We need a small hot-air (Stirling) engine that runs on a mug of hot water. It is for people who like to watch a machine work on a desk, and for teachers who want to show heat turning into motion without flame, fuel or battery. It is sold assembled through gift and science shops. The buyer stands it on a mug, waits a minute or two, flicks the wheel whichever way comes to hand, and watches it turn until the water cools.

The working parts should be open to view. Nobody will oil or adjust it. It lives indoors at 15 to 30 °C, with steam and splashes underneath. It will be picked up by whatever sticks out, so the standing parts must take a careless hand.

We make science models and desk goods. Our works and regular suppliers cover die casting, wire and tube forming, plastic and rubber moulding, painting, plating and anodising, laser cutting, presswork, cold heading, turning, milling, glasswork, die cutting, printing and catalogue hardware.

| Item | Target or limit |
|---|---|
| Yearly volume | 50,000 |
| Stands on | mugs 70 to 95 mm across the rim |
| Width | 110 mm at most |
| Height | 125 mm at most |
| Mass | 150 g at most |
| Underside temperature | up to 95 °C |
| Running | 150 rpm or more on water of 80 to 95 °C, room at 20 °C |
| Starting | one flick by hand, in either direction |
| Push at the wheel's shaft, base held | 50 N sideways |
| Push at the top of any other standing part | 30 N sideways |
| Factory cost | €6 at most |

**Design reasoning**

**What a mug of water can give**

1. *Power.* The water is 60 to 75 K above the room, but the air inside will swing far less. I assume 10 K. In the chamber chosen below, 21 of 40 cm³ of air changes temperature: 100 kPa × 10/320 × 21/40 = 1.6 kPa. On an 11 mm piston (95 mm²) that is 0.16 N, and over a 9 mm stroke at most 1.4 mJ a turn. I design the moving parts for 0.3 N. Friction and leakage decide whether it runs.

2. *Footprint.* The base must cover a 95 mm rim, so it is 100 mm across. At the permitted 110 mm, the plate would gain 13 g and the cover about 6 g, with nothing gained on the mugs asked for.

**Moving the air without a second crank**

3. *Displacer drive.* A rod from a second crank is the usual way. It needs a sliding seal through the chamber's top, and its fixed phase suits one direction only. The brief wants either. Instead, a magnet in the piston lifts a loose foam displacer, and the displacer's weight drops it.

4. *Switching points.* The displacer magnet is 8 × 1 mm and the piston's 3 × 2 mm. At 1.2 T their moments are 0.048 and 0.0135 A·m². The pull is 3μ₀m₁m₂z / 2π(z² + a²)^2.5, with z between magnet centres and a = 4 mm.
   - Both down, 7.3 mm between faces: 0.040 N, or over twice the displacer's 0.017 N.
   - Both up, 12.8 mm: 0.008 N, under half its weight.
   - Pull equals weight at about 10 mm. The displacer therefore lifts with the piston 2.7 mm above its lowest point and drops at 6.2 mm. The 3.5 mm difference is its travel, and that lag gives net work in either direction.

5. *Displacer.* Cross-linked PP foam of 30 kg/m³, rated for 120 °C, 88 × 7 mm. It sweeps 21.3 cm³ against the piston's 0.86, a ratio of 25. A side gap of 2.8 to 3 mm lets the air past.

6. *Stops.* The spare lift is only 0.023 N over 6,080 mm², under 4 Pa, so an air film could hold the foam flat on the plate. Three pegs 0.7 mm high keep it off. Six pips 0.8 mm high under the cover keep the air's way to the cylinder open.

**Hot below, cool and clear above**

7. *Hot plate.* Aluminium 5052, 3 mm thick, 63 g. Steel of that size would weigh 185 g, more than the whole allowance.

8. *Cover.* A metal top would cool better, but would add about 29 g, breaking the 150 g limit, and hide the displacer from above. Clear polycarbonate wins, with a 3 mm wall and 2.5 mm top.

9. *Rim.* Foam tape 0.5 mm thick bonds plate to cover and shears as they grow unequally.

**A piston that seals dry, unpaired**

10. *Cylinder.* Graphite in a glass tube runs dry and close, but adds a precision tube and a glue joint. The €6 aim favours moulding the cylinder on the cover and reaming it to 11 H7. At its foot it is 14.2 mm outside: 30 N × 27 mm / 180 mm³ = 4.5 MPa.

11. *Piston.* Anodised 6061 aluminium, 10.97 mm before coating and 12 mm long. Polycarbonate grows more than aluminium, so heat opens the fit. Clearance is 0.02 to 0.05 mm on the diameter without matching pairs.

**Crank, wheel and post**

12. *Rod.* 0.7 mm stainless wire, 42 mm between eyes, leaning 6.2° at most. A 55 mm rod would lean less, but would raise the wheel's top to 126.5 mm.

13. *Wheel.* ABS, 85 mm. A zinc rim would weigh 25 g instead of 4, high above the mug. The ABS rim stores about 1.4 mJ at 200 rpm. A groove and a ridge balance the 3 g on the crank.

14. *Bearings.* A plain 3 mm bush under 0.2 N at a friction of 0.2 would take 0.2 × 0.2 × π × 3 = 0.38 mJ a turn, over a quarter of the ideal work. Two MR83ZZ ball bearings replace it.

15. *Post.* Clear polycarbonate, 12.5 mm across, bonded over a 12 mm keyed spigot. The foot carries 50 N × 53 mm = 2,650 N·mm. With the spigot bonded in, that gives 2,650 / 190 = 14 MPa.

**Making 50,000 a year**

- Hot plate: pegs half-sheared, disc blanked from strip, tumbled, anodised black. This asks for a plain disc of stock thickness.
- Rim seal, displacer and magnet patch: steel-rule die. The foam's pocket and top edge are routed.
- Cover: two-plate mould, gated on the outer wall, then reamed. Walls are drafted and the spigot is cored.
- Post: moulded lying, with slides for bore and dimple; axle hole drilled.
- Flywheel: moulded with drafted windows; bearing seat bored true.
- Rod retainer: TPU moulding.
- Piston: turned, slotted, cross-reamed, tumbled, anodised.
- Axle: 304 stainless, cold headed; journal and groove turned in one chucking.
- Connecting rod: formed on a wire machine, both eyes in one plane.
- Bought: two magnets, two ISO 2338 2 × 8 dowels, a DIN 6799 1.9 clip, two bearings.

**Putting it together**

1. Lay the magnet in the foam and stick the patch over it. Glue the other magnet into the piston. Both go in north up.
2. Place the rod's eye in the piston and press in the wrist pin, dry.
3. Bond the crank pin in the wheel.
4. Glue the axle into the post, wipe and cure. Add bearings and clip.
5. Press the wheel onto the outer rings, backed by a fork.
6. Hook on the rod and push the retainer home.
7. Tape the plate, lay the displacer on its pegs, and press the cover down. Leak-test through the cylinder.
8. Lower the drive, piston into cylinder, and bond the post.
9. Turn by hand, then run on hot water.

**Against the brief**

- Volume: the processes suit 50,000 a year; assembly time and stations are still to be worked out.
- Mugs: met. The underside is flat from 64 to 99 mm; the three peg dimples lie inside that.
- Width: met, 100 mm.
- Height: met, 113.5 mm.
- Mass: met, 132 g at most.
- Underside at 95 °C: to be tested, chiefly the tape's bond. The foam is rated for 120 °C.
- Steam and splashes: not shown. The 100Cr6 bearings can rust; they and the dowels should be stainless.
- No oiling: open. The wire eyes run dry on plain dowels; their wear must be tested over a life still to be agreed with the buyer.
- Running: to be tested. I aim at 200 rpm, but friction and the leak at 0.05 mm clearance must first be set against the 1.4 mJ.
- Starting: to be tested. From rest at the bottom, the first upstroke stretches 40 cm³ of air by 0.86 cm³, about 2.1 kPa and 0.9 mJ. That needs a brisk flick, not a nudge.
- 50 N at the shaft: to be tested. The post sees 14 MPa, below polycarbonate's yield near 60. The axle sees 151 MPa at the bearings' far edge, but 50 × 12 / 2.65 = 226 MPa if pushed at the hub's end, above annealed 304's 205 or so; it needs harder-drawn wire. The cover's top round the post and the tape need proving. If the post's foot joint opened, the spigot alone could see about 50 MPa, close to yield, so that joint's strength must be worked out.
- 30 N elsewhere: to be tested. The cylinder's 4.5 MPa is far below the same 60 MPa yield, and 30 N at the post's top gives 1,800 N·mm against 2,650 from the shaft, but both also load the cover's top and the tape.
- Cost: not costed. The one-piece cover and cylinder, unpaired pistons, ABS wheel and catalogue hardware serve it.

Trade-offs I accept:
- Piston clearance is wider than the 0.01 to 0.03 mm I would like, and grows by about 0.014 mm at 50 °C. The piston's h6 band costs money, but avoids pairing.
- The ABS bearing seat holds to about 45 °C at its loosest when new. ABS creeps, so the grip left with age must be worked out, or the outer rings bonded in.
- The bearings sit side by side, and the tape has no locating rim.
- The chamber can't be opened for repair.

design.py (build123d, millimetres) builds the pieces and their assembly, and ends with product, the parts list, where each made piece names the folder of its shop programs. Its other words: bodies: what moves as one, the first standing still; joins: how the copies of a body hold; joints: a tree, each at 0 in the pose drawn; holds_by: the pair that keeps a setting, or hand, or load; stops: copies that meet at the end of a range; loops: pins that close a linkage; order: each copy with the way it comes from, and how far; show: about six seconds of the product at work; gas: the working gas of a hot-air engine; yearly: how many are made in a year; spec: the ratings, loads, sizes and flows of such a product; tolerances: datums, sizes and fits that matter, by piece.

FILE: design.py
"""Low temperature Stirling engine. A magnet in the piston lifts the free displacer, and its own weight drops it."""

from math import asin, cos, degrees, radians, sin, tan

from build123d import *


DRAFT, RIB_DRAFT = 1, 5  # the cover's wall and the wheel's edges lean by the draft
SLOPE = tan(radians(DRAFT))
LEAD_IN = 0.3

# Hot plate and rim seal
BASE_D = 100
PLATE_T = 3
PLATE_EDGE = 0.4
PEGS, PEG_CIRCLE, PEG_D, PEG_H = 3, 60, 4, 0.7  # lower stop: flat on the plate, the foam would cling by its air film
SEAL_T = 0.5

# Cover, with the cylinder moulded on it
COVER_H = 14.5
COVER_WALL = 3
COVER_TOP = 2.5
COVER_EDGE = 0.8
FIELD_D, FIELD_DEPTH = 85, 0.5  # sunk field inside the rim
CYLINDER_D, CYLINDER_H, CYLINDER_DRAFT, CYLINDER_ROOT = 14.2, 27, 0.5, 0.8  # the diameter is at its foot
BORE, BORE_MOUTH = 11, 0.6  # reamed H7
RIBS, RIB_W, RIB_REACH = 12, 1.2, 13  # round the cylinder
PIPS, PIP_CIRCLE, PIP_D, PIP_H = 6, 70, 2, 0.8  # upper stop of the displacer, which keeps the bore open
PAD_D, PAD_UNDER = 24, 0.3  # thickens the top where the post stands
SPIGOT_H, SPIGOT_CORE, SPIGOT_PLAY, SPIGOT_ROOT = 12, 4, 0.25, 0.5  # inside the post, bonded over its length with clear acrylic glue
KEY_W, KEY_H, KEY_L = 1.5, 0.8, 6  # sets the axle in line with the cylinder

# Displacer: cross-linked PP foam of 30 kg/m3, for 120 C; 0.017 N with its magnet and patch
DISPLACER_D, DISPLACER_T, DISPLACER_EDGE = 88, 7, 1.5
# The magnets attract: 2.3 x that weight with piston and displacer down, under 0.5 x with both up
DISPLACER_MAGNET_D, DISPLACER_MAGNET_T, FOAM_POCKET = 8, 1, 7.8  # flush in the cool face, on its pocket's floor
PATCH_D, PATCH_T = 22, 0.1  # adhesive film that shuts the pocket and spreads the pull over the foam
PISTON_MAGNET_D, PISTON_MAGNET_T, POCKET_D = 3, 2, 3.2  # glued against its pocket's floor

# Piston: anodised aluminium takes up no water and grows less than the bore, so heat can't seize it
PISTON_PLAY = 0.03  # 0.02 to 0.05 once anodised, with no pairing
PISTON_D, PISTON_L = BORE - PISTON_PLAY, 12
HOLLOW_D, HOLLOW_DEPTH = 8.5, 2.5  # in the underside; its depth sets the magnets' timing
SLOT_W, SLOT_L, SLOT_DEPTH = 1.5, 6, 5.5
WRIST_DEPTH, WRIST_HOLE = 3, 1.99  # reamed through; the pin is pressed in dry
WAIST_D, WAIST_W = 10.5, 2.65  # keeps the pin hole's mouths off the bore

# Crank and rod
CRANK_R = 4.5
CRANK_POSE = -15
PIN_D, PIN_L = 2, 8  # ISO 2338 dowels as crank pin and wrist pin
WIRE_D, ROD_L = 0.7, 42
EYE_PLAY, EYE_WRAP = 0.2, 300  # the eyes are open beside the shank, off the line of thrust
EYE_R = (PIN_D + EYE_PLAY + WIRE_D) / 2
SHANK_LEAN = degrees(asin(2 * EYE_R / ROD_L))  # it meets the eyes on opposite sides
RETAINER_D, RETAINER_BORE, RETAINER_FLOOR = 4, 1.8, 1  # a cap, pushed on until its floor meets the crank pin's end
EYE_ROOM = 1.5  # left between crank boss and cap

# Post and axle
POST_D, POST_H, POST_Y = 12.5, 60, -25
POST_BORE, POST_BORE_L, POST_BORE_DRAFT = 8.5, 50, 0.5
DIMPLE_D, DIMPLE_FLOOR_D, DIMPLE_DEPTH = 11, 7, 3
BOSS_D, BOSS_REACH, AXLE_HOLE = 6, 9.5, 3.1
AXLE_D, AXLE_Z, AXLE_PROUD = 3, 71, 1.5
COLLAR_D = 4  # between post and bearing; it touches the inner ring only
JOURNAL_D, END_FLOAT = 2.99, 0.1  # the standing inner rings slip on dry, between collar and clip
GROOVE_D, GROOVE_W, STUB_L = 1.9, 0.55, 1  # for a DIN 6799 clip 1.9
CLIP_D, CLIP_T, CLIP_MOUTH = 4.5, 0.5, 1.6

# Bearings: MR83ZZ, 3 x 8 x 3; the second lies behind the first
BEARINGS = 2
BEARING_D, BEARING_W = 8, 3
INNER_RING_D, SHIELD_D, SHIELD_SUNK = 4.2, 6.9, 0.25
SHIELD_FACE_D, SHIELD_FACE_BORE = 6.4, 4.9

# Flywheel
WHEEL_D, WHEEL_T, WHEEL_Y = 85, 3, -13.5
RIM_INSIDE_D, WEB_D, SPOKES = 75, 20.5, 5
SPOKE_BACK = (28, 24.5, 159)  # arc: radius, and its centre's distance and angle from the crank
SPOKE_HOLLOW = (29, 28.5, 106.5)
TIP_R, HEEL_R, ROOT_R = 2, 5, 2.5  # corners of a window
BALANCE_W, BALANCE_H, BALANCE_ARC = 3, 0.75, 150  # a groove and a ridge behind the rim balance the 3 g on the crank
HUB_D, HUB_L, HUB_ROOT, HUB_EDGE = 12, 10, 0.8, 2
SEAT_D, RELIEF_D, RELIEF_DEPTH = 7.95, 5.5, 2  # bored true; the outer rings are pressed in dry
CRANK_BOSS_D, PIN_HOLE, PIN_DEPTH = 5, 2.2, 4  # the crank pin is bonded in, square in a jig and down on the hole's floor

# Places that follow from the sizes
COVER_Z = PLATE_T + SEAL_T
FIELD_H = COVER_H - FIELD_DEPTH
CEILING_H = FIELD_H - COVER_TOP
MOUTH_H = FIELD_H + CYLINDER_H
POST_Z = COVER_Z + COVER_H
AXLE_H = AXLE_Z - POST_Z
SEAT_L = BEARINGS * BEARING_W
AXLE_Y = POST_Y - BOSS_REACH - AXLE_PROUD
COLLAR_AT = AXLE_PROUD + 2 * BOSS_REACH
JOURNAL_AT = WHEEL_Y - AXLE_Y
GROOVE_AT = JOURNAL_AT + SEAT_L + END_FLOAT
AXLE_L = GROOVE_AT + GROOVE_W + STUB_L
DISPLACER_Z = COVER_Z + CEILING_H - PIP_H - DISPLACER_T
PATCH_Z = DISPLACER_Z + DISPLACER_T
DISPLACER_TRAVEL = DISPLACER_Z - PLATE_T - PEG_H
CRANK_BOSS_Y = -EYE_ROOM / 2
CRANK_BOSS_L = CRANK_BOSS_Y - WHEEL_Y
RETAINER_DEPTH = PIN_L - PIN_DEPTH - EYE_ROOM
RETAINER_L = RETAINER_DEPTH + RETAINER_FLOOR
CRANK_X = CRANK_R * cos(radians(CRANK_POSE))
CRANK_Z = AXLE_Z + CRANK_R * sin(radians(CRANK_POSE))
ROD_LEAN = degrees(asin(CRANK_X / ROD_L))
WRIST_Z = CRANK_Z - ROD_L * cos(radians(ROD_LEAN))
PISTON_Z = WRIST_Z + WRIST_DEPTH - PISTON_L
PISTON_DOWN = AXLE_Z - CRANK_R - ROD_L - WRIST_Z

UP = (Align.CENTER, Align.CENTER, Align.MIN)
DOWN = (Align.CENTER, Align.CENTER, Align.MAX)


def ring(outside, inside, length):
    with BuildPart() as part:
        with BuildSketch():
            Circle(outside / 2)
            Circle(inside / 2, mode=Mode.SUBTRACT)
        extrude(amount=length)
    return part.part


def slug(diameter, length, edge):
    with BuildPart() as part:
        Cylinder(diameter / 2, length, align=UP)
        chamfer(part.edges().filter_by(GeomType.CIRCLE), edge)
    return part.part


def make_hot_plate():
    with BuildPart() as plate:
        Cylinder(BASE_D / 2, PLATE_T, align=UP)
        fillet(plate.edges().sort_by(Axis.Z)[0], PLATE_EDGE)  # the blank's rolled edge lies underneath
        with PolarLocations(PEG_CIRCLE / 2, PEGS):  # half-sheared, inside the smallest mug's rim
            Cylinder(PEG_D / 2, PLATE_T + PEG_H, align=UP)
            Cylinder(PEG_D / 2, PEG_H, align=UP, mode=Mode.SUBTRACT)
    return plate.part


def make_rim_seal():
    """Closed-cell acrylic adhesive tape: it seals by its bond, not by a squeeze, and lets plate and cover grow apart."""
    return ring(BASE_D, BASE_D - 2 * COVER_WALL, SEAL_T)


def make_cover():
    outside, inside = BASE_D / 2, BASE_D / 2 - COVER_WALL
    under_rim = COVER_H - COVER_TOP
    foot, spigot = CYLINDER_D / 2, (POST_BORE - SPIGOT_PLAY) / 2
    with BuildPart() as cover:
        with BuildSketch(Plane.XZ) as section:
            Polygon((inside, 0), (outside, 0), (outside - COVER_H * SLOPE, COVER_H),
                    (FIELD_D / 2 + FIELD_DEPTH, COVER_H), (FIELD_D / 2, FIELD_H),
                    (foot, FIELD_H), (foot - CYLINDER_H * tan(radians(CYLINDER_DRAFT)), MOUTH_H), (BORE / 2, MOUTH_H),
                    (BORE / 2, CEILING_H), (FIELD_D / 2 + FIELD_DEPTH, CEILING_H),
                    (FIELD_D / 2 + 2 * FIELD_DEPTH, under_rim), (inside - under_rim * SLOPE, under_rim), align=None)
            fillet([v for v in section.vertices() if v.X > inside - 1 and v.Y > 1], COVER_EDGE)
            fillet(section.vertices().sort_by_distance((foot, FIELD_H))[0], CYLINDER_ROOT)
            chamfer(section.vertices().sort_by_distance((0, MOUTH_H))[0], BORE_MOUTH)
        revolve(axis=Axis.Z)
        with BuildSketch(Plane.XY.offset(FIELD_H)), PolarLocations(RIB_REACH, RIBS):
            Rectangle(RIB_REACH - (BORE + CYLINDER_D) / 4, RIB_W, align=(Align.MAX, Align.CENTER))
        extrude(amount=FIELD_DEPTH, taper=RIB_DRAFT)
        with BuildSketch(Plane.XY.offset(CEILING_H)), PolarLocations(PIP_CIRCLE / 2, PIPS):
            Circle(PIP_D / 2)
        extrude(amount=-PIP_H, taper=RIB_DRAFT)
        # pad and keyed spigot for the post, cored from below
        with Locations((0, POST_Y, FIELD_H)):
            Cone(PAD_D / 2 + FIELD_DEPTH, PAD_D / 2, FIELD_DEPTH, align=UP)
        with Locations((0, POST_Y, CEILING_H)):
            Cone(PAD_D / 2, PAD_D / 2 + PAD_UNDER, PAD_UNDER, align=DOWN)
        with BuildSketch(Plane.XZ.offset(-POST_Y)) as section:
            root, tip = (spigot, COVER_H), (spigot - SPIGOT_H * tan(radians(POST_BORE_DRAFT)), COVER_H + SPIGOT_H)
            Polygon((0, FIELD_H), (POST_D / 2, FIELD_H), (POST_D / 2, COVER_H), root, tip, (0, COVER_H + SPIGOT_H), align=None)
            fillet(section.vertices().sort_by_distance(root)[0], SPIGOT_ROOT)
            chamfer(section.vertices().sort_by_distance(tip)[0], LEAD_IN)
        revolve(axis=Axis((0, POST_Y, 0), (0, 0, 1)))
        with BuildSketch(Plane.XY.offset(COVER_H)), Locations((0, POST_Y)):
            Rectangle(KEY_W, spigot + KEY_H, align=(Align.CENTER, Align.MIN))
        extrude(amount=KEY_L, taper=POST_BORE_DRAFT)
        with BuildSketch(Plane.XY.offset(CEILING_H - PAD_UNDER)), Locations((0, POST_Y)):
            Circle(SPIGOT_CORE / 2)
        extrude(amount=SPIGOT_H + FIELD_DEPTH + PAD_UNDER, taper=DRAFT, mode=Mode.SUBTRACT)
    return cover.part


def make_displacer():
    with BuildPart() as displacer:
        Cylinder(DISPLACER_D / 2, DISPLACER_T, align=UP)
        fillet(displacer.edges().sort_by(Axis.Z)[-1], DISPLACER_EDGE)
        with Locations((0, 0, DISPLACER_T)):
            Hole(FOAM_POCKET / 2, DISPLACER_MAGNET_T)
    return displacer.part


def make_displacer_magnet():
    return slug(DISPLACER_MAGNET_D, DISPLACER_MAGNET_T, 0.15)


def make_magnet_patch():
    with BuildPart() as patch:
        Cylinder(PATCH_D / 2, PATCH_T, align=UP)
    return patch.part


def make_piston():
    """Runs dry; the band under the wrist pin seals."""
    wrist = PISTON_L - WRIST_DEPTH
    with BuildPart() as piston:
        add(slug(PISTON_D, PISTON_L, LEAD_IN))
        with Locations((0, 0, wrist - WAIST_W / 2)):
            add(ring(BORE, WAIST_D, WAIST_W), mode=Mode.SUBTRACT)
        Cylinder(HOLLOW_D / 2, HOLLOW_DEPTH, align=UP, mode=Mode.SUBTRACT)
        Cylinder(POCKET_D / 2, HOLLOW_DEPTH + PISTON_MAGNET_T, align=UP, mode=Mode.SUBTRACT)
        with BuildSketch(Plane.XY.offset(PISTON_L)):
            SlotOverall(SLOT_L, SLOT_W)
        extrude(amount=-SLOT_DEPTH, mode=Mode.SUBTRACT)
        with Locations(Plane.XZ * Pos(0, wrist)):
            Hole(WRIST_HOLE / 2)
    return piston.part


def make_piston_magnet():
    return slug(PISTON_MAGNET_D, PISTON_MAGNET_T, 0.15)


def make_pin():
    return slug(PIN_D, PIN_L, 0.2)


def make_connecting_rod():
    """Lies in the XY plane, with its eyes at the origin and at y = ROD_L."""
    aside = Vector(EYE_R, 0).rotate(Axis.Z, -SHANK_LEAN)
    with BuildPart() as rod:
        with BuildLine() as path:
            shank = Line(-aside, Vector(0, ROD_L) + aside)
            for end, way in ((0, -1), (1, 1)):
                eye = JernArc(shank @ end, (shank % end) * way, EYE_R, EYE_WRAP)
        with BuildSketch(Plane(eye @ 1, z_dir=eye % 1)):
            Circle(WIRE_D / 2)
        sweep(path=path.wire())
    return rod.part


def make_rod_retainer():
    """The mouth lies on z = 0."""
    with BuildPart() as cap:
        with BuildSketch():
            Circle(RETAINER_D / 2)
        extrude(amount=-RETAINER_L, taper=DRAFT)
        fillet(cap.edges().sort_by(Axis.Z)[0], RETAINER_FLOOR)
        CounterSinkHole(RETAINER_BORE / 2, RETAINER_BORE / 2 + LEAD_IN, RETAINER_DEPTH, 90)
    return cap.part


def make_post():
    """Hollow under a solid head. The axle enters from the wheel's side, and its collar shuts the glue in."""
    with BuildPart() as post:
        Cylinder(POST_D / 2, POST_H, align=UP)
        with BuildSketch(Plane.XZ), Locations((0, AXLE_H)):
            Circle(BOSS_D / 2)
        extrude(amount=BOSS_REACH, both=True, taper=DRAFT)
        with Locations(Location((0, BOSS_REACH, AXLE_H), (-90, 0, 0))):
            CounterSinkHole(AXLE_HOLE / 2, AXLE_D / 2 + LEAD_IN, counter_sink_angle=90)
        with Locations((0, 0, POST_H)):
            Cone(DIMPLE_FLOOR_D / 2, DIMPLE_D / 2, DIMPLE_DEPTH, align=DOWN, mode=Mode.SUBTRACT)
        with BuildSketch():
            Circle(POST_BORE / 2)
        extrude(amount=POST_BORE_L, taper=POST_BORE_DRAFT, mode=Mode.SUBTRACT)
        Cone(POST_BORE / 2 + SPIGOT_ROOT, POST_BORE / 2 - SPIGOT_ROOT, 2 * SPIGOT_ROOT, align=UP, mode=Mode.SUBTRACT)  # clears the spigot's root
        with BuildSketch():
            Rectangle(KEY_W + SPIGOT_PLAY, POST_BORE / 2 + KEY_H, align=(Align.CENTER, Align.MIN))
        extrude(amount=KEY_L + LEAD_IN, taper=POST_BORE_DRAFT, mode=Mode.SUBTRACT)
    return post.part


def make_axle():
    """From its outer end: the shank in the post, the collar, and the journal with the clip's groove."""
    with BuildPart() as axle:
        Cylinder(AXLE_D / 2, COLLAR_AT, align=UP)
        Cylinder(JOURNAL_D / 2, AXLE_L, align=UP)
        with Locations((0, 0, COLLAR_AT)):
            Cylinder(COLLAR_D / 2, JOURNAL_AT - COLLAR_AT, align=UP)
        ends = axle.edges().filter_by(GeomType.CIRCLE).sort_by(Axis.Z)
        chamfer([ends[0], ends[-1]], LEAD_IN)
        with Locations((0, 0, GROOVE_AT)):
            add(ring(AXLE_D, GROOVE_D, GROOVE_W), mode=Mode.SUBTRACT)
    return axle.part


def make_axle_clip():
    """Open toward -x."""
    with BuildPart() as clip:
        add(ring(CLIP_D, GROOVE_D, CLIP_T))
        Box(CLIP_D, CLIP_MOUTH, CLIP_T, align=(Align.MAX, Align.CENTER, Align.MIN), mode=Mode.SUBTRACT)
    return clip.part


def make_bearing_inner_ring():
    return ring(INNER_RING_D, AXLE_D, BEARING_W)


def make_bearing_outer_ring():
    with BuildPart() as outer:
        add(slug(BEARING_D, BEARING_W, 0.2))
        with Locations((0, 0, 0), (0, 0, BEARING_W)):
            Cylinder(SHIELD_D / 2, 4 * SHIELD_SUNK, mode=Mode.SUBTRACT)
        with Locations((0, 0, SHIELD_SUNK)):
            add(ring(SHIELD_FACE_D, SHIELD_FACE_BORE, BEARING_W - 2 * SHIELD_SUNK))
        Cylinder(INNER_RING_D / 2 + 0.05, BEARING_W, align=UP, mode=Mode.SUBTRACT)
    return outer.part


def make_flywheel():
    """The front face lies on z = 0, the hub points to -z, and the crank lies along +x."""
    with BuildSketch() as window:
        Circle(RIM_INSIDE_D / 2)
        for (radius, distance, angle), mode in ((SPOKE_HOLLOW, Mode.INTERSECT), (SPOKE_BACK, Mode.SUBTRACT)):
            with PolarLocations(distance, 1, angle):
                Circle(radius, mode=mode)
        Circle(WEB_D / 2, mode=Mode.SUBTRACT)
        corners = window.vertices().sort_by_distance((0, 0, 0))
        tip, heel = corners[2:].sort_by(Axis.X)
        for corner, radius in ((corners[0], ROOT_R), (corners[1], ROOT_R), (tip, TIP_R), (heel, HEEL_R)):
            fillet(window.vertices().sort_by_distance(corner)[0], radius)
    with BuildPart() as wheel:
        with BuildSketch():
            Circle(WHEEL_D / 2)
        extrude(amount=-WHEEL_T, taper=DRAFT)
        with BuildSketch(), PolarLocations(0, SPOKES):
            add(window.sketch)
        extrude(amount=-WHEEL_T, taper=-DRAFT, mode=Mode.SUBTRACT)
        for middle, height, mode in ((0, BALANCE_H, Mode.SUBTRACT), (180, -BALANCE_H, Mode.ADD)):
            with BuildSketch(Plane.XY.offset(-WHEEL_T)):
                with BuildLine():
                    arc = CenterArc((0, 0), (WHEEL_D + RIM_INSIDE_D) / 4, middle - BALANCE_ARC / 2, BALANCE_ARC)
                SlotArc(arc, BALANCE_W)
            extrude(amount=height, taper=RIB_DRAFT, mode=mode)
        with BuildSketch():
            Circle(HUB_D / 2)
        extrude(amount=-HUB_L, taper=DRAFT)
        fillet(wheel.edges().sort_by(Axis.Z)[0], HUB_EDGE)
        with BuildSketch(), Locations((CRANK_R, 0)):
            Circle(CRANK_BOSS_D / 2)
        extrude(amount=-CRANK_BOSS_L, taper=DRAFT / 2)
        roots = wheel.edges().filter_by_position(Axis.Z, -WHEEL_T - 0.01, -WHEEL_T + 0.01)
        fillet([e for e in roots if Vector((e @ 0.5).X, (e @ 0.5).Y).length < WEB_D / 2 - 1], HUB_ROOT)
        CounterSinkHole(SEAT_D / 2, SEAT_D / 2 + LEAD_IN, SEAT_L, 90)
        Hole(RELIEF_D / 2, SEAT_L + RELIEF_DEPTH)
        with BuildSketch(Plane.XY.offset(-CRANK_BOSS_L)), Locations((CRANK_R, 0)):
            Circle(PIN_HOLE / 2)
        extrude(amount=PIN_DEPTH, taper=DRAFT / 2, mode=Mode.SUBTRACT)
    return wheel.part


if __name__ == "__main__":
    FRONT, BACK = (90, 0, 0), (-90, 0, 0)  # a piece's z points to -y, or to +y
    pin = make_pin()
    inner_ring, outer_ring = make_bearing_inner_ring(), make_bearing_outer_ring()
    bearing_places = [Location((0, WHEEL_Y + k * BEARING_W, AXLE_Z), BACK) for k in range(BEARINGS)]
    assembly = Compound(children=[
        Location((0, 0, 0)) * make_hot_plate(),  # Hot plate-1
        Location((0, 0, PLATE_T)) * make_rim_seal(),  # Rim seal-1
        Location((0, 0, COVER_Z)) * make_cover(),  # Cover-1
        Location((0, 0, DISPLACER_Z)) * make_displacer(),  # Displacer-1
        Location((0, 0, PATCH_Z - DISPLACER_MAGNET_T)) * make_displacer_magnet(),  # Displacer magnet-1
        Location((0, 0, PATCH_Z)) * make_magnet_patch(),  # Magnet patch-1
        Location((0, 0, PISTON_Z)) * make_piston(),  # Piston-1
        Location((0, 0, PISTON_Z + HOLLOW_DEPTH)) * make_piston_magnet(),  # Piston magnet-1
        Location((0, -PIN_L / 2, WRIST_Z), BACK) * pin,  # Wrist pin-1
        Location((0, 0, WRIST_Z), (90, 0, -ROD_LEAN)) * make_connecting_rod(),  # Connecting rod-1
        Location((0, POST_Y, POST_Z)) * make_post(),  # Post-1
        Location((0, AXLE_Y, AXLE_Z), BACK) * make_axle(),  # Axle-1
        Location((0, AXLE_Y + GROOVE_AT, AXLE_Z), BACK) * make_axle_clip(),  # Axle clip-1
        *[place * inner_ring for place in bearing_places],  # Bearing inner ring
        *[place * outer_ring for place in bearing_places],  # Bearing outer ring
        Location((0, WHEEL_Y, AXLE_Z), (90, 0, CRANK_POSE)) * make_flywheel(),  # Flywheel-1
        Location((CRANK_X, CRANK_BOSS_Y - PIN_DEPTH, CRANK_Z), BACK) * pin,  # Crank pin-1
        Location((CRANK_X, EYE_ROOM / 2, CRANK_Z), FRONT) * make_rod_retainer(),  # Rod retainer-1
    ])

# One turn at running speed: (degrees reached, the displacer's place). The magnets let go and take hold some 65 degrees
# before the dead centres (105 and 285), and the air film delays the displacer so that it crosses about them.
CYCLE = [(70, 0), (135, -DISPLACER_TRAVEL), (260, -DISPLACER_TRAVEL), (305, 0), (360, 0)]
SHOW_TURNS, SHOW_SPEED = 4, 240
BEARING = "ball bearing MR83ZZ 3 x 8 x 3, lightly oiled"

product = {
    "name": "Low temperature Stirling engine",
    "yearly": 50000,

    "pieces": {
        "Hot plate": {"folder": "hot_plate", "material": "aluminium 5052-H32", "finish": "black anodised"},
        "Rim seal": {"folder": "rim_seal", "material": "foam", "finish": "white plastic"},  # acrylic foam tape, adhesive on both faces
        "Cover": {"folder": "cover", "material": "PC", "finish": "clear"},
        "Displacer": {"folder": "displacer", "material": "foam", "finish": "#202124 foam"},
        "Magnet patch": {"folder": "magnet_patch", "material": "PET", "finish": "#3a3b3f plastic"},  # with an acrylic adhesive for polyolefins
        "Piston": {"folder": "piston", "material": "aluminium 6061-T6", "finish": "black anodised"},
        "Connecting rod": {"folder": "connecting_rod", "material": "stainless steel 304", "finish": "stainless steel"},
        "Rod retainer": {"folder": "rod_retainer", "material": "TPU", "finish": "clear"},
        "Post": {"folder": "post", "material": "PC", "finish": "clear"},
        "Axle": {"folder": "axle", "material": "stainless steel 304", "finish": "stainless steel"},
        "Flywheel": {"folder": "flywheel", "material": "ABS", "finish": "#222327 plastic"},
        "Displacer magnet": {"bought": "MAGNET 8x1"},
        "Piston magnet": {"bought": "MAGNET 3x2"},
        "Wrist pin": {"bought": "ISO2338 2x8"},
        "Crank pin": {"bought": "ISO2338 2x8"},
        "Axle clip": {"bought": "DIN6799 1.9"},
        "Bearing inner ring": {"bought": BEARING, "material": "bearing steel 100Cr6", "finish": "chrome", "grams": 0.15},
        "Bearing outer ring": {"bought": BEARING, "material": "bearing steel 100Cr6", "finish": "chrome", "grams": 0.5},  # with balls and shields
    },
    "bodies": {
        "frame": ["Hot plate-1", "Rim seal-1", "Cover-1", "Post-1", "Axle-1", "Axle clip-1", "Bearing inner ring-1", "Bearing inner ring-2"],
        "wheel": ["Flywheel-1", "Bearing outer ring-1", "Bearing outer ring-2", "Crank pin-1", "Rod retainer-1"],
        "rod": ["Connecting rod-1"],
        "piston": ["Piston-1", "Piston magnet-1", "Wrist pin-1"],
        "displacer": ["Displacer-1", "Displacer magnet-1", "Magnet patch-1"],
    },
    "joins": [
        ["Rim seal-1", "Hot plate-1", "glue"], ["Cover-1", "Rim seal-1", "glue"],
        ["Post-1", "Cover-1", "glue"], ["Axle-1", "Post-1", "glue"], ["Axle clip-1", "Axle-1", "snap"],
        ["Magnet patch-1", "Displacer-1", "glue"], ["Magnet patch-1", "Displacer magnet-1", "glue"],
        ["Piston magnet-1", "Piston-1", "glue"], ["Wrist pin-1", "Piston-1", "press"],
        ["Bearing outer ring-1", "Flywheel-1", "press"], ["Bearing outer ring-2", "Flywheel-1", "press"],
        ["Crank pin-1", "Flywheel-1", "glue"], ["Rod retainer-1", "Crank pin-1", "press"],
    ],
    "joints": [
        {"name": "crank", "type": "hinge", "on": "frame", "moves": "wheel", "at": [0, WHEEL_Y + BEARING_W, AXLE_Z], "axis": [0, -1, 0], "holds_by": "load"},
        {"name": "big end", "type": "hinge", "on": "wheel", "moves": "rod", "at": [CRANK_X, 0, CRANK_Z], "axis": [0, -1, 0]},
        {"name": "piston", "type": "slide", "on": "frame", "moves": "piston", "at": [0, 0, WRIST_Z], "axis": [0, 0, 1],
         "range": [PISTON_DOWN, PISTON_DOWN + 2 * CRANK_R]},
        # The displacer has no guide, and the magnets don't touch: across their gap they centre it, lift it and let it go
        {"name": "displacer", "type": "slide", "on": "frame", "moves": "displacer", "at": [0, 0, DISPLACER_Z], "axis": [0, 0, 1],
         "range": [-DISPLACER_TRAVEL, 0], "holds_by": "load"},
    ],
    "loops": [{"between": ["rod", "piston"], "at": [0, 0, WRIST_Z], "axis": [0, -1, 0]}],
    "stops": [
        {"joint": "displacer", "at": 0, "between": ["Displacer-1", "Cover-1"]},
        {"joint": "displacer", "at": -DISPLACER_TRAVEL, "between": ["Displacer-1", "Hot plate-1"]},
    ],
    "gas": {"crank": "crank", "turns": 1, "seed": [0, 0, PATCH_Z + PIP_H / 2],
            "box": [[-BASE_D / 2, -BASE_D / 2, 1], [BASE_D / 2, BASE_D / 2, WRIST_Z + 2 * CRANK_R]],
            "hot_from": [0, 0, DISPLACER_Z + 1], "hot_way": [0, 0, -1]},
    "order": [
        {"group": "displacer", "steps": [
            {"put": ["Displacer-1"]},
            {"put": ["Displacer magnet-1"], "from": [0, 0, 1], "travel": 10},  # both magnets go in north up, from a magnetic pick
            {"put": ["Magnet patch-1"], "from": [0, 0, 1], "travel": 10}]},
        {"group": "piston", "steps": [
            {"put": ["Piston-1"]},
            {"put": ["Piston magnet-1"], "from": [0, 0, -1], "travel": 10},
            {"put": ["Connecting rod-1"], "from": [0, 0, 1], "travel": 10},
            {"put": ["Wrist pin-1"], "from": [0, 1, 0], "travel": 15}]},
        {"group": "wheel", "steps": [{"put": ["Flywheel-1"]}, {"put": ["Crank pin-1"], "from": [0, 1, 0], "travel": 10}]},
        {"group": "drive", "steps": [
            {"put": ["Post-1"]},
            {"put": ["Axle-1"], "from": [0, 1, 0], "travel": 25},  # wiped and cured before a bearing comes near
            {"put": ["Bearing outer ring-1", "Bearing inner ring-1"], "from": [0, 1, 0], "travel": 10},
            {"put": ["Bearing outer ring-2", "Bearing inner ring-2"], "from": [0, 1, 0], "travel": 10},
            {"put": ["Axle clip-1"], "from": [1, 0, 0], "travel": 10},
            {"put": ["@wheel"], "from": [0, 1, 0], "travel": 10},  # a fork round the collar backs the outer rings, so the balls take no force
            {"put": ["@piston"], "from": [0, 1, 0], "travel": 15},
            {"put": ["Rod retainer-1"], "from": [0, 1, 0], "travel": 10}]},
        {"put": ["Hot plate-1"]},
        {"put": ["Rim seal-1"], "from": [0, 0, 1], "travel": 10},
        {"put": ["@displacer"], "from": [0, 0, 1], "travel": 10},
        {"put": ["Cover-1"], "from": [0, 0, 1], "travel": 20},
        {"put": ["@drive"], "from": [0, 0, 1], "travel": 40},
    ],
    "show": [{"move": {"crank": 360 * turn + end, "displacer": place}, "seconds": (end - start) / SHOW_SPEED, "steady": True}
             for turn in range(SHOW_TURNS) for (start, _), (end, place) in zip([(0, 0)] + CYCLE, CYCLE)],
    "tolerances": {"Cover": {"features": [{"at": [0, 0, FIELD_H + CYLINDER_H / 2], "size": "H7"}]},
                   "Piston": {"features": [{"at": [PISTON_D / 2, 0, z], "size": "h6"} for z in (1, PISTON_L - 1)]},
                   "Axle": {"features": [{"at": [JOURNAL_D / 2, 0, JOURNAL_AT + BEARING_W], "size": "h7"}]}},
    "spec": {"size": [100, 100, 113.5], "grams": 132, "hot": {"Hot plate-1": 95}, "rpm": 200,
             "loads": [{"on": "Post-1", "newtons": 50, "way": [0, 1, 0], "at": [0, POST_Y, AXLE_Z]},  # a hand's push, with the base held
                       {"on": "Cover-1", "newtons": 30, "way": [1, 0, 0], "at": [-BORE / 2 - 1, 0, COVER_Z + MOUTH_H]}]},  # on the cylinder's top
}
